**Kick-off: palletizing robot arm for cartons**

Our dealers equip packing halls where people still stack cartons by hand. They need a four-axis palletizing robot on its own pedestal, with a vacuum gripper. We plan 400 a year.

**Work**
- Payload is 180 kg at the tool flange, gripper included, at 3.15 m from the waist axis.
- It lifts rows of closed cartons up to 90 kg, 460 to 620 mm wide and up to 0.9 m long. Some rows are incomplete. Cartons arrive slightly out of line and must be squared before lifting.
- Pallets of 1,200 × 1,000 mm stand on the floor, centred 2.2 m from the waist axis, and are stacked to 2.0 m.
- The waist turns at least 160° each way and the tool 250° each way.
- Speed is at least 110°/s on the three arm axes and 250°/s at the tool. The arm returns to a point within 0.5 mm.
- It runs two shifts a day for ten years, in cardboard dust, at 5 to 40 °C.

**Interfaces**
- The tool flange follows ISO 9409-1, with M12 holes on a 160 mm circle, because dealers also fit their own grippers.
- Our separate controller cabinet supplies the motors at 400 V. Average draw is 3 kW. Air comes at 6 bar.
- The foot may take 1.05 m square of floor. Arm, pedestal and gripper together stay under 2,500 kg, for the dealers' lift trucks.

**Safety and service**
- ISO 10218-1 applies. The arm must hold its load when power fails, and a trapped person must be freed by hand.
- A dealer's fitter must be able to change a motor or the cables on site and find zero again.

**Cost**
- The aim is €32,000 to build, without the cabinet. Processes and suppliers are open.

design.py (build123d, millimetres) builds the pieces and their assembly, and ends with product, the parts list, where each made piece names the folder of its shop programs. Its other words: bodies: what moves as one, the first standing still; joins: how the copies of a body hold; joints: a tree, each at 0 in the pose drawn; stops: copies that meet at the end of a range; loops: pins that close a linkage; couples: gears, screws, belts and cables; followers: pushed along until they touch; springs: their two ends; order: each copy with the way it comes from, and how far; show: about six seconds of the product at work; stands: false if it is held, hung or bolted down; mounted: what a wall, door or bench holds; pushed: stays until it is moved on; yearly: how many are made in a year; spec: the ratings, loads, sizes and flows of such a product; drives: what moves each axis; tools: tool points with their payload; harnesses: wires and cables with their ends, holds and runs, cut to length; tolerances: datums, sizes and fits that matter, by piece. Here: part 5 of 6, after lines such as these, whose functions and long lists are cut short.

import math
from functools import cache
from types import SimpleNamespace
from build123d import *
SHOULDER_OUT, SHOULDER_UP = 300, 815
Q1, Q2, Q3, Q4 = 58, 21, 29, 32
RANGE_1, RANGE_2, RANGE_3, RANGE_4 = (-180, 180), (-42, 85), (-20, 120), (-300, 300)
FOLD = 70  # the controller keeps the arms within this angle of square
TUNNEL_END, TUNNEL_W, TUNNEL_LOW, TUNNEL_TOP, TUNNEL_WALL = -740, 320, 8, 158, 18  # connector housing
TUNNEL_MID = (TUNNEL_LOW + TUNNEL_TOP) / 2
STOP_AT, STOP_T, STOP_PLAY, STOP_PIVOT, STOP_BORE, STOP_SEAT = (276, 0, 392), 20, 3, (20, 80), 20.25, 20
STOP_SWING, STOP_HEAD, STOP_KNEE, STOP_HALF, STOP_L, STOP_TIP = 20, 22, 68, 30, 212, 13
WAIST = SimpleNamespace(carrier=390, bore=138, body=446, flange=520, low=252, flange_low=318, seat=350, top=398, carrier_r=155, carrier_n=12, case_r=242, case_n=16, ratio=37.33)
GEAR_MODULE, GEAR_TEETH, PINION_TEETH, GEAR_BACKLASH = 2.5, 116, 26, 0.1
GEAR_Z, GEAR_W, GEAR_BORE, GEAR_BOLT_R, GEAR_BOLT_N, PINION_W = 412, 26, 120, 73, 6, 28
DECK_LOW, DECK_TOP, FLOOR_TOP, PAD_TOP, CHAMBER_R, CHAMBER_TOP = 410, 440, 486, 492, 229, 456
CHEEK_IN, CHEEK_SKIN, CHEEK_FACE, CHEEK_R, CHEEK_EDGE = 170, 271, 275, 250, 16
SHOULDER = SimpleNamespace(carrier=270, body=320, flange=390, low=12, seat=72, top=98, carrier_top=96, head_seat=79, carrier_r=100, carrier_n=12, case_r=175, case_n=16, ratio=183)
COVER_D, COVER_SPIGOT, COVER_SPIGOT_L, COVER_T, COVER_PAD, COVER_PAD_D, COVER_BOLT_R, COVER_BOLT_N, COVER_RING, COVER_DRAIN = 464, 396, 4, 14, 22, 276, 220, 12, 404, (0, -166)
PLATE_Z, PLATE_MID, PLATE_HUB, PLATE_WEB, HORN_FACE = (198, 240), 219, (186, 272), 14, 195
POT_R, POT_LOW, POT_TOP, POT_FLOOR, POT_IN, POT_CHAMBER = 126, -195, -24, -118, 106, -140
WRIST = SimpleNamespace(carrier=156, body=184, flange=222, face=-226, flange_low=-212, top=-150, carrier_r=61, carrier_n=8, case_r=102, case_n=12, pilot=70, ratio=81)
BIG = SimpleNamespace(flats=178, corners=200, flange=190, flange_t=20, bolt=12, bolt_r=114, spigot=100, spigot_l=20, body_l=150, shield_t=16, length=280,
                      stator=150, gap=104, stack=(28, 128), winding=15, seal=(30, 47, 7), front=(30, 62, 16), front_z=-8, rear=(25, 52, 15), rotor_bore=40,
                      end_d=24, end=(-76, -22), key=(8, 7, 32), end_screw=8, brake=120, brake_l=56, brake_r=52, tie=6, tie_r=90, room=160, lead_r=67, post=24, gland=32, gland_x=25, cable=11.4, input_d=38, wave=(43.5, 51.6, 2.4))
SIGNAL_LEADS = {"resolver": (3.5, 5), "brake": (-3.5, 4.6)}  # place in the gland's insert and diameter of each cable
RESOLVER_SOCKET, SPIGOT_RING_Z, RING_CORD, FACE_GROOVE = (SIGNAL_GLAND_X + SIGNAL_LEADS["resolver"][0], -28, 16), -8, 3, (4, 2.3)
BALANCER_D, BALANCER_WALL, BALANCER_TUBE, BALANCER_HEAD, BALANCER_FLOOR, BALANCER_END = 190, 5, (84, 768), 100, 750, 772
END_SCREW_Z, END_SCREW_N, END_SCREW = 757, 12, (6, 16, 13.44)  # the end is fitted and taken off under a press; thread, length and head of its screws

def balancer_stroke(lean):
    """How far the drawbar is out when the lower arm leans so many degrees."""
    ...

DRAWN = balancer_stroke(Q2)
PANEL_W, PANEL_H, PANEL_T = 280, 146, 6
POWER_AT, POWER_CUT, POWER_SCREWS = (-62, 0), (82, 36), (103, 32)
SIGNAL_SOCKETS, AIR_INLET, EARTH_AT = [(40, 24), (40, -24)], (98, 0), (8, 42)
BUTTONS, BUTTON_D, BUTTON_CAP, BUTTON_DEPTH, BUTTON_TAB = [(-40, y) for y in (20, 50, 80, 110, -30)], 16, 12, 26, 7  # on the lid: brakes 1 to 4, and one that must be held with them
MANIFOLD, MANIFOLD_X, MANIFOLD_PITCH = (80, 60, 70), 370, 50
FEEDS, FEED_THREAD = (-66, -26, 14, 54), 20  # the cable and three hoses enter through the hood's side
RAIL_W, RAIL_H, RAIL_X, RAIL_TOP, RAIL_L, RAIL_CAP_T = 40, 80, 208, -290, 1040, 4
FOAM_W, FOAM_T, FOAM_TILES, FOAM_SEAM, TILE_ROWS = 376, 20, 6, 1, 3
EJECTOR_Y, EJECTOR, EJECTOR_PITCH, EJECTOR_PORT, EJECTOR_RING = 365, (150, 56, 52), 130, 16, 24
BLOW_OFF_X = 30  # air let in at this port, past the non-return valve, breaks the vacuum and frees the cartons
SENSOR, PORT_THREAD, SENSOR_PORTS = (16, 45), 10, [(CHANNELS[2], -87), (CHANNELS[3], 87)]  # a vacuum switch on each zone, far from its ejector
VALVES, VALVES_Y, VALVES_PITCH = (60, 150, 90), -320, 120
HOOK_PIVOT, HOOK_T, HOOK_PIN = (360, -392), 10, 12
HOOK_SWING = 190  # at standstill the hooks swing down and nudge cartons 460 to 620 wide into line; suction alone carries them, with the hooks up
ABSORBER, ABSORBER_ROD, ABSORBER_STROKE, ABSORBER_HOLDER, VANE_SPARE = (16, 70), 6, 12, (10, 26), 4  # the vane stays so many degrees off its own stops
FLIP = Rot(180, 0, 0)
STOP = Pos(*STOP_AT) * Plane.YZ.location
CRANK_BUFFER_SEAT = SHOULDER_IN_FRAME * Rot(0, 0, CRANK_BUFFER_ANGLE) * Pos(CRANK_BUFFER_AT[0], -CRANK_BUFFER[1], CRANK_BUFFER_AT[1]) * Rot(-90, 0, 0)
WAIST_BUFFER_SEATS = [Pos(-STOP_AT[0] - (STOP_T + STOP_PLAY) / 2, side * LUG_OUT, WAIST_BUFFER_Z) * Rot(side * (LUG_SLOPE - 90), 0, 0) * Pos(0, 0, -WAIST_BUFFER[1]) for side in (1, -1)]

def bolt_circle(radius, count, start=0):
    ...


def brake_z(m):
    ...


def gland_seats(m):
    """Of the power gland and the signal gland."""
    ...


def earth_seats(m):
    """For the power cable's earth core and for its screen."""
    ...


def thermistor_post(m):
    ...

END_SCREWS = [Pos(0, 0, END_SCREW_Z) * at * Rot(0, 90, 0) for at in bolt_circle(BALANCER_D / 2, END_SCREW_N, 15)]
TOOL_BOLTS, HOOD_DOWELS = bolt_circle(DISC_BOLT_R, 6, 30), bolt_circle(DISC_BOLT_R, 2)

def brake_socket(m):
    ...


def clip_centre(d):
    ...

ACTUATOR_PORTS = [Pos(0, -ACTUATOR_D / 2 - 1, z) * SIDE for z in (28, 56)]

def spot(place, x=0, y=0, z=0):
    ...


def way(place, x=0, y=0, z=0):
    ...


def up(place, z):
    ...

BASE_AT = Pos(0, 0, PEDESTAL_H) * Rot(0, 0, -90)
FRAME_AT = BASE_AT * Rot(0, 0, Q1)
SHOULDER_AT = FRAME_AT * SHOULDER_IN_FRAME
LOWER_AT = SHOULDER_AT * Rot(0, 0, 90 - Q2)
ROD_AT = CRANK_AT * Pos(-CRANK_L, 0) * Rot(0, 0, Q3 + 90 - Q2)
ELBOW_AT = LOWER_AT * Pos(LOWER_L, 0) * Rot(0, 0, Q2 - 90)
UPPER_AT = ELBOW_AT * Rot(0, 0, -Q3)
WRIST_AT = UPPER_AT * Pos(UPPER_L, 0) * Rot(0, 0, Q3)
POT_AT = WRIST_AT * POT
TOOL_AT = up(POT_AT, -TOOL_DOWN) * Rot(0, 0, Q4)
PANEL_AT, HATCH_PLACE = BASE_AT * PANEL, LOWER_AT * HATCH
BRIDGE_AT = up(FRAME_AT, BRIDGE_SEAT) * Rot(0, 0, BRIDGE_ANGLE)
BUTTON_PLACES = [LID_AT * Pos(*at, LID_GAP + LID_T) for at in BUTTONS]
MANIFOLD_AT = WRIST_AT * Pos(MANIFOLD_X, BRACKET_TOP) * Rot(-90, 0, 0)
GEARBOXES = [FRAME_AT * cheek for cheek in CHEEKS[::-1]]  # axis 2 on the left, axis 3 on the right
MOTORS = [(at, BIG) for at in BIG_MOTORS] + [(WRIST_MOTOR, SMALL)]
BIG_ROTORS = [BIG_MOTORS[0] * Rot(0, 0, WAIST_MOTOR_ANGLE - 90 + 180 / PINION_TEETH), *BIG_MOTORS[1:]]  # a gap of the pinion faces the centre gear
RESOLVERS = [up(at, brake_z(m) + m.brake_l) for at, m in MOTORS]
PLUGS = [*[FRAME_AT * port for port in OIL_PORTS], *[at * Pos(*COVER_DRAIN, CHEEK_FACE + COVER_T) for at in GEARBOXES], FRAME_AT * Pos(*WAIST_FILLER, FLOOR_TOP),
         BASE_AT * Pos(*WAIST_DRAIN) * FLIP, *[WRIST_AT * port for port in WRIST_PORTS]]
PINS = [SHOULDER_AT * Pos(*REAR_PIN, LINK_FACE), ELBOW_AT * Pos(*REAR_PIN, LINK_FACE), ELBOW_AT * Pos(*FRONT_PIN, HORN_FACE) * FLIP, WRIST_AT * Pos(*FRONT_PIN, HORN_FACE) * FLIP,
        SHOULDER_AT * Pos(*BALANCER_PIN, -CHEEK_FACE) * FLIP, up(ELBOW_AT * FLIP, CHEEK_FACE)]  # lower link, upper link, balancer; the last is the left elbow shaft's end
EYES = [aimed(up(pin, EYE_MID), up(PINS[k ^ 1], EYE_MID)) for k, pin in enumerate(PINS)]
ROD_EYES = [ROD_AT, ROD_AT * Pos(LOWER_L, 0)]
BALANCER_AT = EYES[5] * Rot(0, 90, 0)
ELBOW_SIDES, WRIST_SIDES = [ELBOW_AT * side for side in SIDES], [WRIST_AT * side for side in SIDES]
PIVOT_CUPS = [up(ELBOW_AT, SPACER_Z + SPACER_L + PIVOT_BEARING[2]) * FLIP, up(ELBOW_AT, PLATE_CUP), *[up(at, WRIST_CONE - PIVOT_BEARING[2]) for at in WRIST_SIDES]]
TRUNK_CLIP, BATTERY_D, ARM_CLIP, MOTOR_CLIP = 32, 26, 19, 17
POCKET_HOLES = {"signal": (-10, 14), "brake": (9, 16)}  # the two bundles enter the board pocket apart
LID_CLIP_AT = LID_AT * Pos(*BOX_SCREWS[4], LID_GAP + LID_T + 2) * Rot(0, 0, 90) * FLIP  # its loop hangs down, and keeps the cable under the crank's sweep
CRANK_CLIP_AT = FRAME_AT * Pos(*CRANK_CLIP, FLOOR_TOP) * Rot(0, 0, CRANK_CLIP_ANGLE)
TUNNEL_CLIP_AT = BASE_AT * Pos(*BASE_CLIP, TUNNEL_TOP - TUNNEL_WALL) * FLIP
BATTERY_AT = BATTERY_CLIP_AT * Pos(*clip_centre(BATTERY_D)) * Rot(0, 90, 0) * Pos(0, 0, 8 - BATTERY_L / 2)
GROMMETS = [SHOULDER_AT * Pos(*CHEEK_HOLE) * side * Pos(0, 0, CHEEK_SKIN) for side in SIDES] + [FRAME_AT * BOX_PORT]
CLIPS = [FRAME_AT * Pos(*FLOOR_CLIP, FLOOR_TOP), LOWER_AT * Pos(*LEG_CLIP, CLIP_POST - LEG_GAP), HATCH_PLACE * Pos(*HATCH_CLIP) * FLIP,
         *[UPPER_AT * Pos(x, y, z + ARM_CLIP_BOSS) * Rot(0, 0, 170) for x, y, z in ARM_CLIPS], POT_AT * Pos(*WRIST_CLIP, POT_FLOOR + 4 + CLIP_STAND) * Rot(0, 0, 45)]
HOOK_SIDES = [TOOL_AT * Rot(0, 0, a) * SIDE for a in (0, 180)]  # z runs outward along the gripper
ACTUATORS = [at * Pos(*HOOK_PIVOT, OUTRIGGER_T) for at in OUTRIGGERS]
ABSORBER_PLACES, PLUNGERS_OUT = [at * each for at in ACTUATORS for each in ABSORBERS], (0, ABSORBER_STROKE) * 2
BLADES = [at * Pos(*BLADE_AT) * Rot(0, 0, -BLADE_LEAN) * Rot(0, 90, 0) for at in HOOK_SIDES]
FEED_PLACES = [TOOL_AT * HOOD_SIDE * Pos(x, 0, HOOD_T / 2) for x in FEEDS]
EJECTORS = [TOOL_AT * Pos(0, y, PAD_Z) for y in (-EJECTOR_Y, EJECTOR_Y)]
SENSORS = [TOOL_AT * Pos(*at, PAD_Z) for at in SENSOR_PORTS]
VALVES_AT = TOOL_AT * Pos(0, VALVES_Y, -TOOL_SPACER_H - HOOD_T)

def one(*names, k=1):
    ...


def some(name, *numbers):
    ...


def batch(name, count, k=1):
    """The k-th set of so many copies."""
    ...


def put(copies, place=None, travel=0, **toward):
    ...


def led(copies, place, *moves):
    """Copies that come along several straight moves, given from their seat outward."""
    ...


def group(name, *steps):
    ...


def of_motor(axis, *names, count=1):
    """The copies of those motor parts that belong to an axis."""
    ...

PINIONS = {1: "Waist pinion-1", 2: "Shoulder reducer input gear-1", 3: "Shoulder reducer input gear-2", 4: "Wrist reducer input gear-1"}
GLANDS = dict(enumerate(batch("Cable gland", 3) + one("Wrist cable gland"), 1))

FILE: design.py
EYE_COPIES = dict(enumerate(batch("Link eye", 4) + one("Drawbar eye", "Balancer eye"), 1))


def motor_fixed(axis):
    return (of_motor(axis, "housing", "shield", "cover", "stator", "winding", "front bearing outer ring", "rear bearing outer ring", "seal", "O-ring", "cover O-ring", "wave washer", "brake")
            + of_motor(axis, "brake screw", count=3) + of_motor(axis, "tie screw", "bolt", count=4) + batch("Shield screw", 4, axis)
            + one("Resolver stator", "Stator screw", "Signal gland", k=axis) + batch("Shield earth screw", 2, axis) + batch("Resolver screw", 2, axis) + [GLANDS[axis]])


def motor_turning(axis):
    return (of_motor(axis, "shaft", "rotor", "front bearing inner ring", "rear bearing inner ring", "brake disc", "end washer", "end screw") + of_motor(axis, "key", count=2)
            + one("Resolver rotor", "Resolver washer", "Resolver end screw", k=axis) + [PINIONS[axis]])


def on_pin(*numbers):
    return [copy for k in numbers for copy in one("Link pin", "Thrust ring", "Eye bearing inner ring", "Eye nut", k=k)]


def in_eye(*numbers):
    return [copy for k in numbers for copy in (EYE_COPIES[k], *one("Eye bearing outer ring", "Circlip", "Eye cap", k=k))]


BODIES = {
    "base": one("Base"),
    "frame": (one("Frame", "Waist reducer case", "Gear bearing outer ring", "Waist seal", "Measuring board", "Brake board", "Battery", "Pocket gasket", "Pocket lid", "Cable bridge", "Trunk gland", "Gland nut", "Cable clip", "Stop pivot")
              + batch("Waist case bolt", WAIST.case_n) + batch("Buffer", 4) + batch("Oil plug", 5) + one("Waist O-ring", "Crank buffer") + batch("Shoulder O-ring", 2) + batch("Lid spacer", 6) + batch("Stop shim", 2)
              + batch("Shoulder reducer case", 2) + batch("Shoulder case bolt", 2 * SHOULDER.case_n)
              + batch("Gearbox cover", 2) + batch("Cover O-ring", 2) + batch("Cover bolt", 2 * COVER_BOLT_N) + motor_fixed(1) + motor_fixed(2) + motor_fixed(3) + on_pin(1, 5)
              + batch("Board standoff", 8) + batch("Board screw", 8) + batch("Lid screw", 6) + batch("Grommet", 2) + one("Pocket grommet", "Battery clip") + batch("Small clip", 2) + some("Clip screw", 1, 2, 3, 4, 7)
              + [copy for name in ("Release button body", "Release button", "Release button nut") for copy in batch(name, len(BUTTONS))]),
    "stop pin": one("Stop pin"),
    "centre gear": one("Centre gear", "Waist reducer input", "Gear spacer", "Gear bearing inner ring") + batch("Gear screw", GEAR_BOLT_N),
    **{f"rotor {axis}": motor_turning(axis) for axis in PINIONS},
    "lower arm": (one("Lower arm", "Shoulder reducer carrier", "Carrier O-ring", "Hatch cover", "Crank bearing outer ring", "Right elbow shaft", "Left elbow shaft", "Pivot nut", "Long standoff")
                  + batch("Shoulder carrier bolt", SHOULDER.carrier_n) + batch("Hatch screw", 4) + batch("Elbow bearing cone", 2) + batch("Elbow nut", 2) + batch("Seal sleeve", 2)
                  + batch("Pivot bearing cone", 2) + one("Eye bearing inner ring", "Eye nut", k=6) + one("Rod spacer", "Thrust washer", k=3) + ["Cable clip-2", "Clip screw-5", "Arm clip-1", "Hatch clip screw-1"] + batch("Fold buffer", 3)),
    "crank": one("Crank", "Crank bearing inner ring", "Rod pin", "Rod spacer", "Thrust washer") + ["Shoulder reducer carrier-2", "Carrier O-ring-2", "Eye bearing inner ring-7"] + batch("Shoulder carrier bolt", SHOULDER.carrier_n, 2),
    "parallel rod": one("Parallel rod") + some("Eye bearing outer ring", 7, 8) + some("Circlip", 7, 8),
    "upper arm": (["Upper arm-1", "Rod pin-2", "Rod spacer-2", "Thrust washer-2", "Eye bearing inner ring-8"] + batch("Elbow bearing cup", 2) + batch("Elbow seal", 2) + batch("Collar seal", 2) + some("Pivot seal", 2, 3)
                  + some("Pivot bearing cup", 3, 4) + some("Arm clip", 2, 3, 4) + batch("Arm clip screw", 3)),
    "elbow plate": ["Elbow plate-1", "Plate cap-1", "Pivot seal-1"] + batch("Pivot bearing cup", 2) + on_pin(2, 3),
    "lower link": one("Lower link") + in_eye(1, 2),
    "upper link": one("Upper link") + in_eye(3, 4),
    "balancer": one("Balancer tube", "Balancer head", "Balancer end", "Balancer liner", "Drawbar bush", "Drawbar wiper", "Outer spring", "Inner spring") + batch("Balancer end screw", END_SCREW_N) + batch("Jack screw", 2) + in_eye(6),
    "drawbar": one("Drawbar", "Spring seat", "Seat bolt", "Spring guide") + in_eye(5),
    "wrist": (one("Wrist housing", "Wrist shaft", "Wrist reducer case", "Wrist O-ring", "Hose bracket", "Bracket gusset", "Manifold") + batch("Wrist shaft screw", 4) + some("Pivot bearing cone", 3, 4)
              + some("Seal sleeve", 3, 4) + ["Pivot nut-2", "Plate cap-2", "Cable clip-3", "Clip screw-6", "Short standoff-1"] + batch("Wrist case bolt", WRIST.case_n) + motor_fixed(4) + on_pin(4)
              + batch("Bracket screw", 2) + batch("Block screw", 2) + some("Oil plug", 7, 8)),
    "gripper": (one("Tool disc", "Wrist reducer carrier", "Disc dowel", "Tool spacer", "Hood", "Hood socket", "Adapter plate", "Valve terminal", "Suction plate", "Throttle plate") + batch("Block screw", 2, 2) + [
        copy for name, count in {"Disc bolt": WRIST.carrier_n, "Spacer gusset": 6, "Spacer bolt": 6, "Gripper bolt": 6, "Gripper washer": 18, "Gripper nut": 6, "Adapter screw": 4, "Hood end": 2, "Hood rib": 2,
                                 "Hood fitting": 3, "Fitting nut": 4, "Foot bar": 2, "Hood screw": 10, "Long rail": 2, "Cross rail": 2, "Rail cap": 4, "Rail screw": 8, "Slot nut": 18, "Outrigger": 2,
                                 "Outrigger screw": 4, "Pad post": 4, "Post screw": 4, "Plate screw": 4, "Suction foam": FOAM_TILES, "Ejector": 2, "Ejector O-ring": 2, "Ejector screw": 8, "Hook pin": 2,
                                 "Hook actuator case": 2, "Actuator screw": 4, "Shock absorber": 4, "Absorber nut": 4, "Flow control": 4, "Vacuum switch": 2, "Hood dowel": 2}.items() for copy in batch(name, count)]),
    **{f"hook {k}": one("Hook blade", "Hook cheek", "Hook drive cheek", "Hook pad", "Hook bush", "Hook actuator vane", "Hook end washer", "Hook end screw", k=k) for k in (1, 2)},
    **{f"plunger {k}": one("Shock absorber plunger", k=k) for k in range(1, 5)},
}


def joined(how, host, *copies):
    return [[copy, host, how] for copy in copies]


JOINS = [
    *[join for plate in ("Pedestal foot-1", "Pedestal top-1") for join in joined("weld", plate, *batch("Pedestal wall", 4), *batch("Pedestal corner", 4))],  # MAG fillets
    *[[f"Pedestal corner-{k}", f"Pedestal wall-{j}", "weld"] for k in range(1, 5) for j in (k, k % 4 + 1)],
    *joined("weld", "Balancer head-1", "Balancer tube-1", "Balancer eye-1"),  # MAG
    ["Tray rim-1", "Glide tray-1", "weld"],  # hot gas, from outside
    *joined("weld", "Lower link-1", *batch("Link eye", 2)), *joined("weld", "Upper link-1", *batch("Link eye", 2, 2)),  # MAG, on a jig whose two pins set the length and keep the bores parallel
    *joined("weld", "Hood-1", *batch("Hood end", 2), *batch("Hood rib", 2)), *joined("weld", "Tool spacer-1", *batch("Spacer gusset", 6)), ["Bracket gusset-1", "Hose bracket-1", "weld"],  # TIG
    *[join for k in (1, 2) for join in joined("weld", f"Hook blade-{k}", *one("Hook cheek", "Hook drive cheek", k=k))],  # TIG
    *joined("press", "Pedestal top-1", *batch("Base dowel", 2)), *joined("press", "Tool disc-1", "Disc dowel-1"), *joined("press", "Adapter plate-1", *batch("Hood dowel", 2)),
    *joined("press", "Frame-1", "Waist seal-1", "Pocket grommet-1", *batch("Grommet", 2)), *joined("press", "Waist reducer input-1", "Gear bearing inner ring-1"),
    *joined("press", "Crank-1", "Crank bearing inner ring-1"),
    *joined("press", "Upper arm-1", *batch("Elbow bearing cup", 2), *batch("Elbow seal", 2), *batch("Collar seal", 2), *some("Pivot seal", 2, 3), *some("Pivot bearing cup", 3, 4)),
    *joined("press", "Elbow plate-1", "Plate cap-1", "Pivot seal-1", *batch("Pivot bearing cup", 2)),
    *joined("press", "Wrist housing-1", "Plate cap-2"), *joined("press", "Balancer end-1", "Drawbar bush-1", "Drawbar wiper-1"),
    *[[f"Eye cap-{k}", eye, "press"] for k, eye in EYE_COPIES.items()], *[[f"Hook bush-{k}", f"Hook cheek-{k}", "press"] for k in (1, 2)],
    *[join for k in (1, 2) for join in joined("press", f"Long rail-{k}", *batch("Rail cap", 2, k))],
    # Thread locker on every pivot's pin and nut; retaining compound under the sleeve and on the stop's dowel.
    ["Stop pivot-1", "Frame-1", "glue"], ["Rod pin-1", "Crank-1", "glue"], ["Rod pin-2", "Upper arm-1", "glue"], ["Pivot nut-2", "Wrist shaft-1", "glue"], *joined("glue", "Lower arm-1", "Right elbow shaft-1", "Left elbow shaft-1"),
    *joined("glue", "Right elbow shaft-1", "Elbow nut-1", "Pivot nut-1"), *joined("glue", "Left elbow shaft-1", "Elbow nut-2", "Eye nut-6", "Seal sleeve-2"),
    *[join for k, host in enumerate(("Frame", "Elbow plate", "Elbow plate", "Wrist housing", "Frame"), 1) for join in joined("glue", f"Link pin-{k}", f"{host}-1", f"Eye nut-{k}")],
    *joined("glue", "Drawbar-1", "Drawbar eye-1", "Seat bolt-1"),
    *joined("glue", "Throttle plate-1", "Suction plate-1", *batch("Suction foam", FOAM_TILES)), *[[f"Hook pad-{k}", f"Hook blade-{k}", "glue"] for k in (1, 2)],
    *joined("clamp", "Battery clip-1", "Battery-1"),
]
for axis in PINIONS:
    housing, shaft = of_motor(axis, "housing", "shaft")
    JOINS += joined("press", housing, *of_motor(axis, "stator", "seal"))
    JOINS += joined("glue", shaft, *of_motor(axis, "rotor")) + joined("press", shaft, *of_motor(axis, "front bearing inner ring", "rear bearing inner ring"))
    JOINS += joined("glue", shaft, *of_motor(axis, "end screw"), *one("Resolver end screw", k=axis))  # thread locker


def joint(name, on, moves, place, limits=None, drawn=0, kind="hinge", **axis):
    return {"name": name, "type": kind, "on": on, "moves": moves, "at": spot(place), "axis": way(place, **axis or {"z": -1}), **({"range": [v - drawn for v in limits]} if limits else {})}


JOINTS = [
    joint("axis 1", "base", "frame", up(FRAME_AT, WAIST.flange_low), RANGE_1, Q1, z=1),
    {**joint("axis 2", "frame", "lower arm", up(SHOULDER_AT, -CHEEK_IN), RANGE_2, Q2), "after": {"axis 3": sum(RANGE_2) / 2 - Q3}},
    {**joint("axis 3", "frame", "crank", up(SHOULDER_AT, CHEEK_IN), RANGE_3, Q3), "after": {"axis 2": RANGE_3[0] + FOLD - Q2}},
    joint("axis 4", "wrist", "gripper", up(POT_AT, POT_LOW), RANGE_4, Q4, z=1),
    joint("elbow", "lower arm", "upper arm", ELBOW_AT),
    joint("crank pin", "crank", "parallel rod", ROD_AT),
    joint("plate pivot", "lower arm", "elbow plate", up(ELBOW_AT, PLATE_MID)),
    joint("lower link pin", "frame", "lower link", EYES[0]),
    joint("upper link pin", "elbow plate", "upper link", EYES[2]),
    joint("wrist pivot", "upper arm", "wrist", WRIST_AT),
    joint("balancer pin", "lower arm", "balancer", EYES[5]),
    joint("balancer stroke", "balancer", "drawbar", up(BALANCER_AT, BALANCER_END), (0, balancer_stroke(RANGE_2[1])), DRAWN, "slide", z=1),
    {**joint("stop pin", "frame", "stop pin", up(FRAME_AT * STOP, STOP_T / 2), (-STOP_SWING, STOP_SWING)), "holds_by": "load"},  # it hangs plumb until the base's lug tilts it
    joint("centre gear", "frame", "centre gear", up(FRAME_AT, CHAMBER_TOP), z=1),
    *[joint(f"motor {axis}", "frame" if axis < 4 else "wrist", f"rotor {axis}", MOTORS[axis - 1][0], z=1) for axis in PINIONS],
    *[joint(f"hook {k}", "gripper", f"hook {k}", HOOK_SIDES[k - 1] * Pos(*HOOK_PIVOT), (0, HOOK_SWING)) for k in (1, 2)],
    *[joint(f"plunger {k}", "gripper", f"plunger {k}", at, (0, ABSORBER_STROKE), out, "slide", z=1) for k, (at, out) in enumerate(zip(ABSORBER_PLACES, PLUNGERS_OUT), 1)],
]
LOOPS = [{"between": [a, b], "at": spot(at), "axis": way(at, z=1)} for a, b, at in (
    ("parallel rod", "upper arm", ROD_EYES[1]), ("lower link", "elbow plate", EYES[1]), ("upper link", "wrist", EYES[3]), ("drawbar", "frame", EYES[4]))]
COUPLES = [
    {"follows": "centre gear", "drive": "axis 1", "ratio": -WAIST.ratio, "between": ["Waist reducer input-1", "Waist reducer carrier-1"], "unit": True},
    {"follows": "motor 1", "drive": "centre gear", "ratio": -GEAR_TEETH / PINION_TEETH, "between": ["Waist pinion-1", "Centre gear-1"]},
    {"follows": "motor 2", "drive": "axis 2", "ratio": SHOULDER.ratio, "between": [PINIONS[2], "Shoulder reducer carrier-1"], "unit": True},
    {"follows": "motor 3", "drive": "axis 3", "ratio": -SHOULDER.ratio, "between": [PINIONS[3], "Shoulder reducer carrier-2"], "unit": True},
    {"follows": "motor 4", "drive": "axis 4", "ratio": WRIST.ratio, "between": [PINIONS[4], "Wrist reducer carrier-1"], "unit": True},
]


def motor_steps(axis):
    """A motor is built on the bench, then bolted on."""
    at, m = MOTORS[axis - 1]
    part = lambda *names, count=1: of_motor(axis, *names, count=count)
    rings = lambda end: part(f"{end} bearing outer ring", f"{end} bearing inner ring")
    front_key, brake_key = part("key", count=2)
    rotor = BIG_ROTORS[0] if axis == 1 else at
    return [
        group(f"rotor {axis}", put(part("shaft")), put(part("rotor"), at, 220), put(rings("front"), at, 100, z=-1), put(rings("rear"), at, 110)),
        group(f"motor {axis}", put(part("housing")), put(part("stator", "winding"), at, 150), put(one("Stator screw", k=axis), at, 20, y=-1), put([f"@rotor {axis}"], at, 240),
              put(part("seal"), at, 80, z=-1), put(part("wave washer"), at, 110), put(part("shield"), at, 110), put(batch("Shield screw", 4, axis) + batch("Shield earth screw", 2, axis) + part("cover O-ring"), at, 110),
              put([brake_key], rotor, 20, x=1), put(part("brake", "brake disc"), at, 90), put(part("brake screw", count=3), at, 70), put(one("Resolver stator", "Resolver rotor", k=axis), at, 30),
              put(batch("Resolver screw", 2, axis) + one("Resolver washer", k=axis), at, 30), put(one("Resolver end screw", k=axis), at, 20), put(part("O-ring"), at, 80, z=-1), put([front_key], rotor, 20, x=1),
              put([PINIONS[axis]], at, 70, z=-1), put(part("end washer"), at, 10, z=-1), put(part("end screw"), at, 30, z=-1)),
        put([f"@motor {axis}"], at, 450), put(part("bolt", count=4), at, m.length + 40)]


def cover_steps(axis):
    """The plugs are passed through the cover's tapped holes and plugged; the cover slides down the cables, and then the glands, which come on them."""
    at, _ = MOTORS[axis - 1]
    return [put(of_motor(axis, "cover"), at, 120), put(of_motor(axis, "tie screw", count=4), at, 150), put([GLANDS[axis]], at, 20, y=-1), put(one("Signal gland", k=axis), at, 20, y=-1)]


def eye_steps(k, at):
    return [put(one("Eye bearing outer ring", "Eye bearing inner ring", k=k), at, 60), put(one("Circlip", k=k), at, 30)]


def hang_steps(name, a, b):
    """A link or the balancer goes on its two pins."""
    return [put(some("Thrust ring", *{a, b} - {6}), EYES[a - 1], 60), put([f"@{name}"], EYES[a - 1], 55), put(some("Eye nut", a, b), EYES[a - 1], 25), put(some("Eye cap", a, b), EYES[a - 1], 15)]


def link_steps(name, a, b):
    return [group(name, put(one(name.capitalize())), *[put([EYE_COPIES[k]], EYES[k - 1], 40, x=-1) for k in (a, b)], *eye_steps(a, EYES[a - 1]), *eye_steps(b, EYES[b - 1])), *hang_steps(name, a, b)]


def taper_steps(k, name="Pivot", at=None):
    return put(one(f"{name} bearing cup", f"{name} bearing cone", k=k), at or PIVOT_CUPS[k - 1], 200)


def gearbox_steps(k):
    at = GEARBOXES[k - 1]
    return [group(f"reducer {k + 1}", put(one("Shoulder reducer case", "Shoulder reducer carrier", k=k)), put(one("Shoulder O-ring", "Carrier O-ring", k=k), at, 80, z=-1)),
            put([f"@reducer {k + 1}"], at, 140), put(batch("Shoulder case bolt", SHOULDER.case_n, k), at, 80),
            put(batch("Shoulder carrier bolt", SHOULDER.carrier_n, k), at, 160), put(one("Cover O-ring", k=k), at, 30), put(one("Gearbox cover", k=k), at, 40),
            put(batch("Cover bolt", COVER_BOLT_N, k) + some("Oil plug", k + 2), at, 50), put(some("Oil plug", k), PLUGS[k - 1], 40), *motor_steps(k + 1)]


def clip_steps(k, screw, at, *moves):
    """A clip is put round the laid cable and screwed down."""
    return [led(some("Cable clip", k), at, (0, 0, 30), *moves), led(some("Clip screw", screw), at, (0, 0, 40), *moves)]


def hook_steps(k):
    at = HOOK_SIDES[k - 1]
    return [group(f"hook {k}", put(one("Hook blade", k=k)), put(one("Hook drive cheek", k=k), at, 20), *[put(one(name, k=k), at, 20, z=-1) for name in ("Hook cheek", "Hook bush")], put(one("Hook pad", k=k), BLADES[k - 1], 20)),
            group(f"actuator {k}", put(one("Hook actuator case", "Hook actuator vane", k=k)), put(batch("Flow control", 2, k), at, 20, y=-1),
                  *[put(one(*names, k=j), ABSORBER_PLACES[j - 1], 80, z=-1) for j in (2 * k - 1, 2 * k) for names in (("Shock absorber", "Shock absorber plunger"), ("Absorber nut",))]),
            put([f"@hook {k}"], at, 250, x=1), put(one("Hook pin", k=k), at, 40), put([f"@actuator {k}"], at, 50), put(batch("Actuator screw", 2, k), at, 130),
            *[put(one(name, k=k), at, 30, z=-1) for name in ("Hook end washer", "Hook end screw")]]


# Lifting eyes go into the threads of base and frame, and into the lower arm's ears; the upper arm is slung through its windows.
CLIP_WAYS = [((-150, 39, 0), (0, 0, -140)), ((-120, 32, 0), (0, 0, -140)), ((110, 0, 0), (0, -250, 0))]  # through the upper arm's windows
ORDER = [
    put(one("Pedestal foot")), put(batch("Pedestal wall", 4), BASE_AT, 50), put(batch("Pedestal corner", 4), BASE_AT, 800), put(one("Pedestal top"), BASE_AT, 50), put(batch("Base dowel", 2), BASE_AT, 40),
    group("tray", put(one("Glide tray")), put(one("Tray rim"), BASE_AT, 20)), put(["@tray"], BASE_AT, 40), put(batch("Tray sleeve", 4), BASE_AT, 80), put(batch("Tray screw", 4), BASE_AT, 80),

    group("waist reducer", put(one("Waist reducer case", "Waist reducer carrier", "Waist reducer input")), put(one("Centre gear"), BASE_AT, 80), put(batch("Gear screw", GEAR_BOLT_N), BASE_AT, 80),
          put(one("Gear spacer"), BASE_AT, 50), put(one("Gear bearing outer ring", "Gear bearing inner ring"), BASE_AT, 30),  # the input stands on an anvil in the carrier's bore
          put(one("Waist O-ring"), BASE_AT, 130), put(["Carrier O-ring-3"], BASE_AT, 20, z=-1)),
    group("cable tube", put(one("Cable tube")), put(one("Tube O-ring"), BASE_AT, 20, z=-1)),
    group("base", put(one("Base")), put(["Oil plug-6"], PLUGS[5], 210), put(["@cable tube"], BASE_AT, 30), put(batch("Tube screw", 4), BASE_AT, 280),
          *[put(some("Waist buffer", k), BASE_AT * at, 30) for k, at in enumerate(WAIST_BUFFER_SEATS, 1)]),

    group("waist", put(one("Frame")), put(one("Stop pin"), BASE_AT, 120, z=-1), put(batch("Stop shim", 2), BASE_AT, 220, z=-1), put(one("Stop pivot"), FRAME_AT, 300, x=1),
          put(["@waist reducer"], BASE_AT, 180, z=-1),
          put(batch("Waist case bolt", WAIST.case_n), BASE_AT, 140, z=-1), put(["@base"], BASE_AT, 280, z=-1), put(batch("Waist carrier bolt", WAIST.carrier_n), BASE_AT, 280, z=-1),
          put(one("Waist seal"), BASE_AT, 40), put(batch("Buffer", 4) + ["Oil plug-5"], BASE_AT, 40), put(one("Crank buffer"), FRAME_AT * CRANK_BUFFER_SEAT, 300)),
    put(["@waist"], BASE_AT, 60), led(batch("Base bolt", 2), FRAME_AT, (0, 0, 160), (250, 0, 0)), put(some("Base bolt", *range(3, 9)), BASE_AT, 160),

    group("lower arm", put(one("Lower arm")), put(batch("Fold buffer", 3), LOWER_AT, 30, y=1), put(one("Crank"), LOWER_AT, 62, z=-1), put(one("Crank bearing outer ring", "Crank bearing inner ring"), LOWER_AT, 50),
          led(one("Long standoff"), LOWER_AT, (0, 0, 15), (-300, 0, 0))),
    put(["@lower arm"], LOWER_AT, 600, x=1),
    *gearbox_steps(1), *gearbox_steps(2), *motor_steps(1),

    group("upper arm", put(one("Upper arm")), *[put(some("Collar seal", k + 1), ELBOW_SIDES[k], 70) for k in (0, 1)], taper_steps(3), taper_steps(4),
          *[put(some("Pivot seal", k + 2), WRIST_SIDES[k], 20) for k in (0, 1)]),
    put(["@upper arm"], UPPER_AT, 250, y=1),
    *[step for k, shaft in ((1, "Right elbow shaft"), (2, "Left elbow shaft")) for at in [ELBOW_SIDES[k - 1]] for step in (
        put(one(shaft), at, 140), taper_steps(k, "Elbow", at), *[put(one(name, k=k), at, 180) for name in ("Elbow nut", "Seal sleeve", "Elbow seal")])],
    group("parallel rod", put(one("Parallel rod")), *eye_steps(7, ROD_AT), *eye_steps(8, ROD_AT), put(batch("Thrust washer", 2), ROD_AT, 20), put(batch("Rod spacer", 2), ROD_AT, 20)),
    put(["@parallel rod"], ROD_AT, 200, y=1), put(batch("Rod pin", 2), ROD_AT, 140, z=-1),

    group("wrist reducer", put(one("Wrist reducer case", "Wrist reducer carrier")), put(one("Wrist O-ring"), POT_AT, 50)),
    group("wrist", put(one("Wrist housing")), put(some("Oil plug", 7, 8), PLUGS[6], 60), put(["@wrist reducer"], POT_AT, 60, z=-1), put(batch("Wrist case bolt", WRIST.case_n), POT_AT, 50, z=-1),
          put(one("Tool disc"), POT_AT, 20, z=-1), put(batch("Disc bolt", WRIST.carrier_n) + one("Disc dowel"), POT_AT, 80, z=-1),
          put(one("Short standoff"), CLIPS[6], 30), *motor_steps(4), put(["Link pin-4"], PINS[3], 50)),
    put(["@wrist"], UPPER_AT, 300, x=1), put(one("Wrist shaft"), WRIST_AT, 290), put(batch("Wrist shaft screw", 4), WRIST_AT, 30),
    *[put([copy], WRIST_SIDES[1], 80) for copy in ("Seal sleeve-3", "Seal sleeve-4", "Pivot nut-2", "Plate cap-2")],

    group("elbow plate", put(one("Elbow plate")), taper_steps(1), taper_steps(2), put(["Pivot seal-1"], ELBOW_AT, 20, z=-1), *[put(some("Link pin", k), PINS[k - 1], 50) for k in (2, 3)]),
    put(["@elbow plate"], ELBOW_AT, 100), put(one("Pivot nut"), ELBOW_AT, 40), put(one("Plate cap"), ELBOW_AT, 20), *[put(some("Link pin", k), PINS[k - 1], 50) for k in (1, 5)],
    *link_steps("lower link", 1, 2), *link_steps("upper link", 3, 4),

    group("drawbar", put(one("Spring seat")), put(one("Drawbar"), BALANCER_AT, 20), put(one("Seat bolt"), BALANCER_AT, 90, z=-1), put(one("Spring guide"), BALANCER_AT, 820), put(one("Outer spring", "Inner spring"), BALANCER_AT, 820)),
    group("balancer", put(one("Balancer tube")), put(one("Balancer head"), BALANCER_AT, 30, z=-1), put(one("Balancer eye"), EYES[5], 40, x=-1), put(one("Balancer liner"), BALANCER_AT, 700), put(["@drawbar"], BALANCER_AT, 900),
          *[put(one(name), BALANCER_AT, 120) for name in ("Balancer end", "Drawbar bush", "Drawbar wiper")], *[put(some("Balancer end screw", k), BALANCER_AT * at, 25) for k, at in enumerate(END_SCREWS, 1)],
          put(batch("Jack screw", 2), BALANCER_AT, 50, z=-1), put(one("Drawbar eye"), EYES[4], 40, x=-1), *eye_steps(5, EYES[4]), *eye_steps(6, EYES[5])),
    *[put(one(name, k=3), EYES[5], 60) for name in ("Rod spacer", "Thrust washer")], *hang_steps("balancer", 5, 6),

    put(batch("Board standoff", 8), BASE_AT, 100), put(one("Measuring board", "Brake board"), BASE_AT, 100), put(batch("Board screw", 8), BASE_AT, 100),
    group("battery", put(one("Battery clip")), put(one("Battery"), BATTERY_AT, 50)), put(["@battery"], BASE_AT, 100), put(["Clip screw-3"], BASE_AT, 100),

    # The finished harness is drawn in through the tunnel, plugs first, and comes out the same way; every clip, grommet and the trunk's gland is then closed round it.
    led(one("Large clip"), TUNNEL_CLIP_AT, (0, 0, 30), (-350, 0, 0)), put(one("Tunnel clip screw"), BASE_AT, 40),
    *clip_steps(1, 4, CLIPS[0], (0, 30, 0), (400, 0, 0)), *clip_steps(2, 5, CLIPS[1], (0, -400, 0)), *clip_steps(3, 6, CLIPS[6], (0, 0, 500)),
    *[led([copy], FRAME_AT, (0, 0, 130), (-700, 0, 0)) for copy in ("Small clip-2", "Clip screw-7")],
    put(one("Hatch cover"), HATCH_PLACE, 20), put(batch("Hatch screw", 4), HATCH_PLACE, 20), led(one("Arm clip"), HATCH_PLACE, (30, 0, 0), (0, 0, 40)), put(one("Hatch clip screw"), HATCH_PLACE, 20),
    *[led(some("Arm clip", k), UPPER_AT, (0, 0, 30), *moves) for k, moves in enumerate(CLIP_WAYS, 2)], put(batch("Arm clip screw", 3), UPPER_AT, 70, z=-1),
    group("bridge", put(one("Cable bridge")), put(one("Trunk gland"), BASE_AT, 20, z=-1), put(one("Gland nut"), BASE_AT, 20)), led(["@bridge"], FRAME_AT, (0, 0, 150), (-600, 0, 0)),
    *[put([copy], at, 20) for copy, at in zip(("Grommet-1", "Grommet-2", "Pocket grommet-1"), GROMMETS)],
    led(batch("Clip screw", 2), FRAME_AT, (0, 0, 150), (-600, 0, 0)),  # the bridge is screwed down once its gland, lifted clear of the tube, has been tightened on the cable
    *[step for axis in PINIONS for step in cover_steps(axis)],
    group("bracket", put(one("Hose bracket")), put(one("Bracket gusset"), WRIST_AT, 20), put(one("Manifold"), MANIFOLD_AT, 20, z=-1), put(batch("Block screw", 2), MANIFOLD_AT, 30)),
    put(["@bracket"], WRIST_AT, 150, x=1), put(batch("Bracket screw", 2), WRIST_AT, 30, x=1),
    group("panel", put(one("Connector panel")), put(one("Power socket", "Air inlet") + batch("Signal socket", 2), PANEL_AT, 30), put(batch("Socket screw", 4), PANEL_AT, 40), put(one("Earth screw"), PANEL_AT, 20, z=-1)),
    put(["@panel"], PANEL_AT, 40), put(batch("Panel screw", 6), PANEL_AT, 30),
    group("lid", put(one("Pocket lid")), *[put(one("Release button body", "Release button", k=k + 1), BASE_AT, 50) for k in range(len(BUTTONS))], put(batch("Release button nut", len(BUTTONS)), BASE_AT, 50, z=-1)),
    put(one("Pocket gasket"), BASE_AT, 30), put(batch("Lid spacer", 6), BASE_AT, 30), put(["@lid"], BASE_AT, 50), put(one("Small clip"), BASE_AT, 30), put(batch("Lid screw", 6), BASE_AT, 30),

    group("gripper frame", put(one("Long rail")), put(batch("Cross rail", 2), TOOL_AT, 30, x=-1), put(batch("Rail screw", 4), TOOL_AT, 70, x=1),
          put(some("Slot nut", 16, 18), TOOL_AT, 360, x=-1), put(some("Slot nut", 15, 17), TOOL_AT, 100, x=-1), put(["Long rail-2"], TOOL_AT, 30, x=-1), put(batch("Rail screw", 4, 2), TOOL_AT, 70, x=-1),
          *[put(some("Slot nut", *pair), TOOL_AT, RAIL_L, y=1) for pair in ((1, 6, 11, 12), (2, 7), (3, 8), (4, 9, 13, 14), (5, 10))],
          put(some("Rail cap", 1, 4), TOOL_AT, 20, y=-1), put(some("Rail cap", 2, 3), TOOL_AT, 20, y=1),
          put(batch("Outrigger", 2), TOOL_AT, 30, z=-1), put(batch("Outrigger screw", 4), TOOL_AT, 60, z=-1), *hook_steps(1), *hook_steps(2)),
    group("hood", put(one("Hood")), put(batch("Hood rib", 2), TOOL_AT, 200, z=-1), *[put(some("Hood end", k + 1), at, 20) for k, at in enumerate(HOOK_SIDES)],
          put(one("Hood socket") + batch("Hood fitting", 3), FEED_PLACES[0], 20), put(batch("Fitting nut", 4), FEED_PLACES[0], 20, z=-1),
          put(one("Valve terminal"), TOOL_AT, 200, z=-1), put(batch("Block screw", 2, 2), TOOL_AT, 30), put(one("Adapter plate"), TOOL_AT, 200, z=-1), put(batch("Hood dowel", 2), TOOL_AT, 30), put(batch("Adapter screw", 4), TOOL_AT, 30),
          put(["@gripper frame"], TOOL_AT, 250, z=-1), put(batch("Foot bar", 2), TOOL_AT, 30), put(batch("Hood screw", 10), TOOL_AT, 40)),
    group("tool spacer", put(one("Tool spacer")), *[put(some("Spacer gusset", k), TOOL_AT * at, 60, x=1) for k, at in enumerate(bolt_circle(0, 6), 1)]),
    put(["@tool spacer"], TOOL_AT, 40, z=-1), *[led([copy], TOOL_AT * FLIP * at, (0, 0, 44), (60, 0, 0)) for k, at in enumerate(TOOL_BOLTS, 1) for copy in (f"Gripper washer-{k + 6}", f"Spacer bolt-{k}")],
    put(["@hood"], TOOL_AT, 60, z=-1), put(batch("Gripper washer", 6), TOOL_AT, 400, z=-1), put(batch("Gripper bolt", 6), TOOL_AT, 400, z=-1),
    *[led([copy], TOOL_AT * at, (0, 0, 30), (60, 0, 0)) for k, at in enumerate(TOOL_BOLTS, 1) for copy in (f"Gripper washer-{k + 12}", f"Gripper nut-{k}")],
    group("suction pad", put(one("Suction plate")), put(one("Throttle plate"), TOOL_AT, 20, z=-1), put(batch("Ejector O-ring", 2), TOOL_AT, 20), put(batch("Ejector", 2), TOOL_AT, 20),
          put(batch("Ejector screw", 8) + batch("Vacuum switch", 2), TOOL_AT, 70)),
    put(["@suction pad"], TOOL_AT, 120, z=-1), put(batch("Plate screw", 4), TOOL_AT, 140, z=-1),  # these stay a turn loose until the posts are in
    *[step for k, side in enumerate((-1, -1, 1, 1), 1) for step in (put(some("Pad post", k), TOOL_AT, 80, y=side), put(some("Post screw", k), TOOL_AT, 140, z=-1))],
    put(batch("Suction foam", FOAM_TILES), TOOL_AT, 20, z=-1),
]


# ---------------------------------------------------------------- wiring
# The controller stands in a cabinet of its own; its stop button drops the drives' contactors and the brake output.
# Drives, 3 x 400 V: power socket to motors 1 to 3 (23 A, 58 A peak) and motor 4 (5.5 A, 15 A peak); at 1.5 N m/A a motor makes 360 V at full speed.
# Each motor has a sheathed, screened cable (its 6 mm2 PTFE cores bear 23 A in the trunk) with the thermistor's pair inside; no bare wire runs outside a cover.
# Its screen is clamped all round in the socket and in the EMC gland; its drain wire and the earth core go to screws on the shield. Each other screen ends on a pole of its plugs.
# Under each earth screw lie the ring terminal and a toothed washer, which comes with the harness
# Brakes, 24 V 3.6 A: power socket to the brake board, the standing supply and the release each in a screened cable of its own, so that a chafe can only apply them
# (a 2 A fuse and a clamp for each brake), and from there to each brake and to the release buttons on the lid.
# When the cabinet is dead, the battery case is plugged into the power socket and feeds the standing supply through B1 and B2.
# Measuring, 24 V 0.2 A and RS-422: first signal socket to the measuring board, which excites and reads the four resolvers; on its 7.2 V battery it does so in pulses, and counts their turns.
# Gripper, 24 V 0.5 A IO-Link and air at 6 bar: second signal socket and air inlet to the manifold, in slack loops to the hood, and on to the valve terminal.
# Its inputs read the two vacuum switches: the robot lifts only when both report a grip, and stops when either falls or the air fails.
# To set cartons down it shuts the suction valves, which are open without power, and pulses the blow-off valves, which are closed without it.

SERIAL_NETS, BRAKE_NETS, TOOL_NETS = ("+24V", "GND", "TX+", "TX-", "RX+", "RX-", "GND"), ("+24VB", "GND", "GND", "GND", "GND", "RELEASE"), ("L+", "DI", "L-", "CQ", "SCREEN")
CORE_COLOURS = ("white", "brown", "green", "yellow", "grey", "pink")
PHASES = {"U": "black", "V": "brown", "W": "grey"}
AXES = (1, 2, 3, 4)
BUTTON_NETS = (*[f"PRESSED{axis}" for axis in AXES], "MANUAL")


def core_size(axis):
    return 6 if axis < 4 else 1.5


def resolver_nets(axis):
    return f"EXC{axis}+", f"EXC{axis}-", f"SIN{axis}+", f"SIN{axis}-", f"COS{axis}+", f"COS{axis}-", "GND"


def end(copy, by, place, at, out, row=None, **more):
    return {"on": copy, "by": by, "at": spot(place, *at), "out": way(place, *out), **({"row": way(place, *row)} if row else {}), **more}


def hold(copy, place, at, along=(1, 0, 0), how="by", **more):
    """A clip, gland, grommet or tie; without a copy, a breakout."""
    return {**({how: copy} if copy else {}), "at": spot(place, *at), "along": way(place, *along), **more}


def closed(copy, *where, after=None):
    """A hold that is closed round the laid harness, at its own step."""
    return hold(copy, *where, after=after or copy)


def run(start, length, stop, place=None, *points, **more):
    return {"via": [start, length, *[spot(place, *point) for point in points], stop], **more}


def cable(start, stop, nets, amps):
    """Twisted pairs, and the screen's drain wire for the last net."""
    kind, d = ("3x2x0.14 screened robot cable", 5) if len(nets) == 7 else ("2x2x0.25 screened robot cable", 5.2)
    colours = (*CORE_COLOURS[:len(nets) - 1], "black")
    return {"kind": kind, "d": d, "from": start, "to": stop, "cores": [[net, str(k), str(k), colour, amps] for k, (net, colour) in enumerate(zip(nets, colours), 1)]}


def hose(start, stop, d=10):
    return {"kind": f"blue PU hose {d}x{d - 2}", "d": d, "from": start, "to": stop}


def line(name, start, stop, length, place, *points, nets=None, **more):
    """One hose, or one cable of those nets, between two units."""
    return {"name": name, "ends": {"a": start, "b": stop}, "runs": [run("a", length, "b", place, *points, **more)], "cables": [cable("a", "b", nets, 0.5) if nets else hose("a", "b")]}


def motor_ends(axis):
    """Four plugs, two rings and the ends of two jackets under the motor's cover, and two plugs on the boards."""
    (at, m), rear = MOTORS[axis - 1], RESOLVERS[axis - 1]
    power, signal = (at * seat for seat in gland_seats(m))
    ends = {"winding": end(*of_motor(axis, "winding"), "Powerpole 3" if m is BIG else "Mega-Fit 1x3", rear, (0, m.lead_r, 2), (0, 0, 1), (1, 0, 0), mm2=core_size(axis)),  # 600 V; 45 and 20 A
            "thermistor": end(*of_motor(axis, "winding"), "JST PH 2", rear * thermistor_post(m), (0, 0, 2), (0, 0, 1), (0, 1, 0)),
            "brake": end(*of_motor(axis, "brake"), "JST XH 2", up(at, brake_z(m)), brake_socket(m), (0, 0, 1), (1, 0, 0)),
            "resolver": end(f"Resolver stator-{axis}", "JST PH 7", rear, RESOLVER_SOCKET, (0, -1, 0), (1, 0, 0)),
            **{f"{name} plug": {"board": board, "ref": f"J{axis}", "keyed": "axis number on housing and board"} for name, board in (("brake", "Brake board-1"), ("resolver", "Measuring board-1"))},
            **{name: end(screw, "ring M4", at * seat, (0, 0, 0), (-0.2, side, 0), (0, 0, 1)) for name, side, screw, seat in zip(("earth", "screen"), (1, -1), batch("Shield earth screw", 2, axis), earth_seats(m))},
            **{name: {"by": "strip", "body": "frame" if axis < 4 else "wrist", **hold(None, seat, (x, 0, -13), (0, 0, -1))} for name, seat, x in (("jacket", power, 0), ("brake jacket", signal, SIGNAL_LEADS["brake"][0]))}}
    for plug in ("winding", "thermistor", "brake", "resolver"):  # at the harness bench each cable is threaded through its loose gland before the housing goes on; on the robot none is opened
        ends[plug]["fitted_in_place"] = True
    return {f"{name} {axis}": each for name, each in ends.items()}


def motor_holds(axis):
    """Each cable has a hole of its own in a gland; the three leave their sleeve at the fork."""
    at, m = MOTORS[axis - 1]
    power, signal = (at * seat for seat in gland_seats(m))
    return {f"gland {axis}": closed(GLANDS[axis], power, (0, 0, 8), (0, 0, 1)), f"fork {axis}": hold(None, power, (0, 0, 90), (0, 0, 1)),
            **{f"{name} gland {axis}": closed(f"Signal gland-{axis}", signal, (x, 0, 8), (0, 0, 1)) for name, (x, _) in SIGNAL_LEADS.items()}}


def motor_runs(axis):
    at, m = RESOLVERS[axis - 1], MOTORS[axis - 1][1]
    power, earth, screen, thermistor, brake, resolver = (165, 115, 110, 120, 110, 65) if m is BIG else (120, 75, 75, 85, 80, 41)
    runs = [("jacket", 21, "gland"), ("winding", power, "jacket", (10, 15, m.length - brake_z(m) - m.brake_l - 16)), ("earth", earth, "jacket"), ("screen", screen, "jacket"),
            ("thermistor", thermistor, "jacket", (m.brake_r, -12, 24)), ("brake", brake, "brake jacket", (-m.brake_r, -8, 24)), ("brake jacket", 21, "brake gland"), ("resolver", resolver, "resolver gland"),
            ("gland", 82, "fork"), ("resolver gland", 95, "fork"), ("brake gland", 100, "fork")]
    return [run(f"{start} {axis}", length, f"{stop} {axis}", at, *points) for start, length, stop, *points in runs]


def motor_cores(axis):
    """Net, pole of the power socket, end under the motor's cover, size, colour and amps."""
    size = f"{core_size(axis)} mm2"
    return [*[(f"{phase}{axis}", f"{phase}{axis}", f"winding {axis}.{k}", size, colour, 23 if axis < 4 else 5.5) for k, (phase, colour) in enumerate(PHASES.items(), 1)],
            ("PE", f"PE{axis}", f"earth {axis}.1", size, "green-yellow", 0), (f"SCREEN{axis}", f"S{axis}", f"screen {axis}.1", "0.75 mm2", "black", 0),
            *[(f"{lead}{axis}", f"{lead}{axis}", f"thermistor {axis}.{k}", "AWG24", "white", 0) for k, lead in enumerate(("TA", "TB"), 1)]]


def motor_cables(axis):
    power = [[net, pole, str(k), f"{colour} {size}", amps] for k, (net, pole, _, size, colour, amps) in enumerate(motor_cores(axis), 1)]
    brake = [[f"BRAKE{axis}", "1", "1", "red", 1], ["GND", "2", "2", "blue", 1]]
    return [{"kind": f"4x{core_size(axis)} screened PTFE robot cable 600 V with thermistor pair", "d": MOTORS[axis - 1][1].cable, "from": "power", "to": f"jacket {axis}", "cores": power},
            {"kind": "2x0.34 robot cable", "d": SIGNAL_LEADS["brake"][1], "from": f"brake plug {axis}", "to": f"brake jacket {axis}", "cores": brake},
            cable(f"resolver plug {axis}", f"resolver {axis}", resolver_nets(axis), 0.05)]


def brake_cable(*poles):
    """A live core, its return and the screen's drain wire."""
    cores = [[BRAKE_NETS[k - 1], f"B{k}", str(k), colour, amps] for k, colour, amps in zip(poles, ("red", "blue", "black"), (3.6, 3.6, 0))]
    return {"kind": "2x0.75 screened robot cable", "d": 6.1, "from": "power", "to": "brake supply", "cores": cores}


def motor_wires(axis):
    return [*[[net, f"jacket {axis}.{k}", to, f"{size} PTFE flex 600 V {colour}", amps] for k, (net, _, to, size, colour, amps) in enumerate(motor_cores(axis), 1)],
            *[[net, f"brake jacket {axis}.{k}", f"brake {axis}.{k}", f"0.34 mm2 flex {colour}", 1] for net, k, colour in ((f"BRAKE{axis}", 1, "red"), ("GND", 2, "blue"))]]


POWER_POLES = [f"{lead}{axis}" for lead in ("S", "PE", *PHASES, "TA", "TB") for axis in AXES] + [f"B{k + 1}" for k in range(len(BRAKE_NETS))] + ["PE"]  # screens and earths are on the socket's frame
POWER_PINS = {pole: spot(PANEL_AT * Pos(*POWER_AT) * at, z=PANEL_T - 14) for pole, at in zip(POWER_POLES, GridLocations(8, 7, 9, 4).locations)}
MANIPULATOR = {
    "name": "Manipulator cable", "after": "Clip screw-3",
    "ends": {
        "power": end("Power socket-1", "screw", PANEL_AT, (*POWER_AT, PANEL_T - 14), (0, 0, -1), (1, 0, 0), pins=POWER_PINS),
        "earth": end("Earth screw-1", "ring M6", PANEL_AT, (*EARTH_AT, 0), (0, -1, 0), (0, 0, -1)),
        **{name: end(f"Signal socket-{k + 1}", "solder", PANEL_AT, (*SIGNAL_SOCKETS[k], PANEL_T - 9), (0, 0, -1), (1, 0, 0)) for k, name in enumerate(("serial", "tool signals"))},
        "air": end("Air inlet-1", "fitting", PANEL_AT, (*AIR_INLET, PANEL_T - 9), (0, 0, -1)),
        "serial plug": {"board": "Measuring board-1", "ref": "J5"},
        "brake supply": {"board": "Brake board-1", "ref": "J5"},
        "manifold signals": end("Manifold-1", "M12 5", MANIFOLD_AT, (-MANIFOLD[0] / 2, 12, -20), (-1, 0, 0)),
        "manifold air": end("Manifold-1", "fitting", MANIFOLD_AT, (-MANIFOLD[0] / 2, 12, -50), (-1, 0, 0)),
        **{name: each for axis in AXES for name, each in motor_ends(axis).items()},
    },
    "holds": {
        "panel": hold(None, BASE_AT, (TUNNEL_END + 150, 0, TUNNEL_MID + 10)),
        "tunnel": closed("Large clip-1", TUNNEL_CLIP_AT, clip_centre(TRUNK_CLIP)),
        "bridge": closed("Trunk gland-1", BRIDGE_AT, (0, 0, -13), (0, 0, 1), after="@bridge"),
        **{f"{name} entry": closed("Pocket grommet-1", GROMMETS[2], (0, y, -5), (0, 0, 1)) for name, (y, _) in POCKET_HOLES.items()},
        "brakes": {**hold("Frame-1", FRAME_AT, (-208, 110, 555), (0, 1, 0), "on"), "by": "glue"},  # a bonded tie base
        "cheek 2": closed("Grommet-2", GROMMETS[1], (0, 0, -5), (0, 0, 1)),
        "cheek 3": closed("Grommet-1", GROMMETS[0], (0, 0, -5), (0, 0, 1)),
        **{f"clip {k}": closed(clip, at, clip_centre(ARM_CLIP)) for k, (clip, at) in enumerate(zip(batch("Cable clip", 2) + batch("Arm clip", 4) + ["Cable clip-3"], CLIPS), 1)},
        "lid": closed("Small clip-1", LID_CLIP_AT, clip_centre(MOTOR_CLIP)),
        "floor": closed("Small clip-2", CRANK_CLIP_AT, clip_centre(MOTOR_CLIP)),
        **{name: each for axis in AXES for name, each in motor_holds(axis).items()},
    },
    "runs": [
        run("earth", 180, "panel"), run("power", 170, "panel"), run("serial", 170, "panel"), run("tool signals", 170, "panel"), run("air", 195, "panel"), run("panel", 150, "tunnel", cover="braid"),
        # The cables lie in a wear sleeve, in a spiral of one turn inside the tray's rim, which winds and unwinds as the waist turns.
        run("tunnel", 1850, "bridge", BASE_AT, (-330, -25, 80), (-200, -140, 32), (0, -225, 25), (185, -125, 25), (205, 60, 25), (75, 190, 30), (-85, 150, 45), (-95, 40, 95), (-12, 0, 200), (0, 0, 380), cover="braid"),
        run("bridge", 272, "lid", FRAME_AT, (-35, 12, 552), (-115, 30, 560), (-168, 62, 570), cover="orange sleeve"),
        run("lid", 395, "fork 1", FRAME_AT, (-215, 200, 600), (-305, 205, 660), (-300, 152, 728), cover="sleeve"),
        run("bridge", 232, "signal entry", FRAME_AT, (-45, -20, 555), cover="braid"), run("bridge", 230, "brake entry", FRAME_AT, (-45, -3, 552), cover="braid"),
        run("signal entry", 130, "serial plug"), run("brake entry", 115, "brakes", cover="ties"), run("brake entry", 165, "brake supply"),
        *[run("signal entry", length, f"resolver plug {axis}") for axis, length in zip(AXES, (150, 145, 130, 130))],
        *[run("brakes", length, f"brake plug {axis}") for axis, length in zip(AXES, (140, 125, 110, 100))],
        run("bridge", 485, "cheek 2", FRAME_AT, (38, 14, 560), (115, 30, 548), (195, 78, 520), (212, 190, 535), cover="orange sleeve"),
        run("bridge", 300, "floor", FRAME_AT, (38, -4, 560), (115, -12, 552), (180, -40, 510), cover="orange sleeve"), run("floor", 204, "cheek 3", cover="orange sleeve"),
        *[run(f"cheek {axis}", length, f"fork {axis}", FRAME_AT, (222, side * 350, 543), (SHOULDER_OUT - 30 - side * BIG.gland_x, side * 480, 552), cover="sleeve") for axis, side, length in ((2, 1, 350), (3, -1, 365))],
        run("bridge", 322, "clip 1", FRAME_AT, (40, 0, 560), (110, 4, 545), cover="braid"),
        run("clip 1", 450, "clip 2", FRAME_AT, (360, 12, 560), (300, 14, 680), cover="braid"),
        run("clip 2", 1120, "clip 3", LOWER_AT, (250, -50, -15), (600, -80, 0), cover="braid"),
        run("clip 3", 590, "clip 4", UPPER_AT, (88, -70, 0), (62, 40, -10), (72, 140, -15), (160, 200, -25), cover="braid"),
        run("clip 4", 440, "clip 5", cover="braid"), run("clip 5", 285, "clip 6", cover="braid"),
        run("clip 6", 680, "clip 7", UPPER_AT, (1130, 45, -10), (1270, 52, 0), (1350, 64, 0), (1410, 36, 0), (1465, -5, 0), cover="braid"),
        run("clip 7", 480, "fork 4", POT_AT, (-78, 70, -62), (-70, 110, -16), (-70, 190, -8), (-40, 205, 32), cover="sleeve"),
        run("clip 7", 420, "manifold signals", POT_AT, (-90, 70, -40), (-80, 56, 90), (-30, 28, 185)), run("clip 7", 395, "manifold air", POT_AT, (-85, 62, -40), (-70, 50, 85)),
        *[each for axis in AXES for each in motor_runs(axis)],
    ],
    "wires": [*[wire for axis in AXES for wire in motor_wires(axis)], ["PE", "power.PE", "earth.1", "6 mm2 flex green-yellow"]],
    "cables": [*[each for axis in AXES for each in motor_cables(axis)], brake_cable(1, 2, 3), brake_cable(6, 5, 4), cable("serial", "serial plug", SERIAL_NETS, 0.2),
               cable("tool signals", "manifold signals", TOOL_NETS, 0.5), hose("air", "manifold air")],
}
BATTERY_LEAD = {
    "name": "Battery lead", "after": "Pocket grommet-1",
    "ends": {"cell": end("Battery-1", "lead", BATTERY_AT, (0, 0, 0), (0, 0, -1), (0, 1, 0)), "plug": {"board": "Measuring board-1", "ref": "J6"}},
    "runs": [run("cell", 215, "plug", FRAME_AT, (-324, 215, 520), (-324, 120, 520))],
    "wires": [["BAT", "cell.1", "plug.1", "AWG26 red", 0.01], ["GND", "cell.2", "plug.2", "AWG26 black", 0.01]],
}
BUTTON_LEAD = {
    "name": "Button lead", "after": "Pocket grommet-1",
    "ends": {"plug": {"board": "Brake board-1", "ref": "J6"},
             **{f"button {k}": end(f"Release button body-{k}", "solder", at, (0, 0, -BUTTON_DEPTH - BUTTON_TAB), (0, 0, -1), (1, 0, 0), pitch=8) for k, at in enumerate(BUTTON_PLACES, 1)}},
    "holds": {"fork": hold(None, FRAME_AT, (-285, 150, 535), (-1, 0, 0))},
    "runs": [run("plug", 160, "fork", FRAME_AT, (-255, 110, 550), (-250, 145, 540)), *[run("fork", length, f"button {k}") for k, length in enumerate((45, 40, 60, 90, 90), 1)]],
    "wires": [["MANUAL", "plug.5", "button 5.1", "AWG22 flex red", 1], *[["ENABLED", start, f"button {axis}.1", "AWG22 flex orange", 1] for start, axis in zip(("button 5.2", "button 1.1", "button 2.1", "button 3.1"), AXES)],
              *[[net, f"button {axis}.2", f"plug.{axis}", f"AWG22 flex {colour}", 1] for axis, net, colour in zip(AXES, BUTTON_NETS, CORE_COLOURS)]],
}
FEED_COPIES = one("Hood socket") + batch("Hood fitting", 3)


def feed(k, outside):
    return end(FEED_COPIES[k], "fitting" if k else "M12 5", FEED_PLACES[k], (0, 0, FEED_THREAD + 4 if outside else -9), (0, 0, 1 if outside else -1))


def dress(name, k, side, manifold, length, *points, **more):
    """From a side of the manifold to the hood, in a loop long enough to wind round the wrist over the whole range of axis 4."""
    return line(name, end("Manifold-1", feed(k, True)["by"], MANIFOLD_AT, (manifold[0], side * MANIFOLD[1] / 2, manifold[1]), (0, side, 0)), feed(k, True), length, POT_AT, *points, **more)


def to_valves(name, k, x, z, length, **more):
    return line(name, feed(k, False), end("Valve terminal-1", "fitting" if k else "lead", VALVES_AT, (x, VALVES[1] / 2, z), (0, 1, 0)), length, None, **more)


def hook_hoses(k, runs, **more):
    """Two hoses from the valve terminal through a window of the hood, in wide loops to the flow controls of an actuator."""
    side = 3 - 2 * k
    return {"name": f"Hook hoses {k}", "runs": runs, "cables": [hose("shut", "port 1", 6), hose("open", "port 2", 6)], **more,
            "ends": {**{port: end("Valve terminal-1", "fitting", VALVES_AT, (side * VALVES[0] / 2, y, -70), (side, 0, 0)) for port, y in (("shut", 20), ("open", -10))},
                     **{f"port {j}": end(f"Flow control-{2 * k - 2 + j}", "fitting", ACTUATORS[k - 1] * port, (10 * side, 0, 8), (side, 0, 0)) for j, port in enumerate(ACTUATOR_PORTS, 1)}}}


def blow_off_hose(k, y, length, *points):
    """From the valve terminal's underside to the blow-off port of an ejector."""
    ends = {"valve": end("Valve terminal-1", "fitting", VALVES_AT, (18, y, -VALVES[2]), (0, 0, -1)), "port": end(f"Ejector-{k}", "fitting", EJECTORS[k - 1], (BLOW_OFF_X, 0, EJECTOR[2]), (0, 0, 1))}
    return {"name": f"Blow-off hose {k}", "ends": ends, "runs": [run("valve", length, "port", TOOL_AT, *points)], "cables": [hose("valve", "port", 6)]}


def sensor_cable(k, length, *points):
    """From a vacuum switch to its input, in the valve terminal's underside."""
    ends = {"switch": end(f"Vacuum switch-{k}", "M8 3", SENSORS[k - 1], (0, 0, SENSOR[1]), (0, 0, 1)), "input": end("Valve terminal-1", "M8 3", VALVES_AT, (38 * k - 57, 60, -VALVES[2]), (0, 0, -1), keyed="zone number on plug and socket")}
    cores = [[net, str(pin), str(pin), colour, 0.05] for pin, (net, colour) in enumerate((("L+", "brown"), (f"GRIP{k}", "black"), ("L-", "blue")), 1)]
    return {"name": f"Sensor cable {k}", "ends": ends, "runs": [run("switch", length, "input", TOOL_AT, *points)], "cables": [{"kind": "3x0.25 cable", "d": 4.3, "from": "switch", "to": "input", "cores": cores}]}


NEAR_LOOP, FAR_LOOP = [(300, -315, -135), (470, -300, -175), (568, -295, -325), (510, -292, -440)], [(-280, -315, -215), (-458, -300, -274), (-551, -285, -388), (-490, -270, -470)]
UNDER_RAIL = [(-235, -250, -430), (-210, -150, -452), (-210, 190, -452), (-260, 285, -450)]
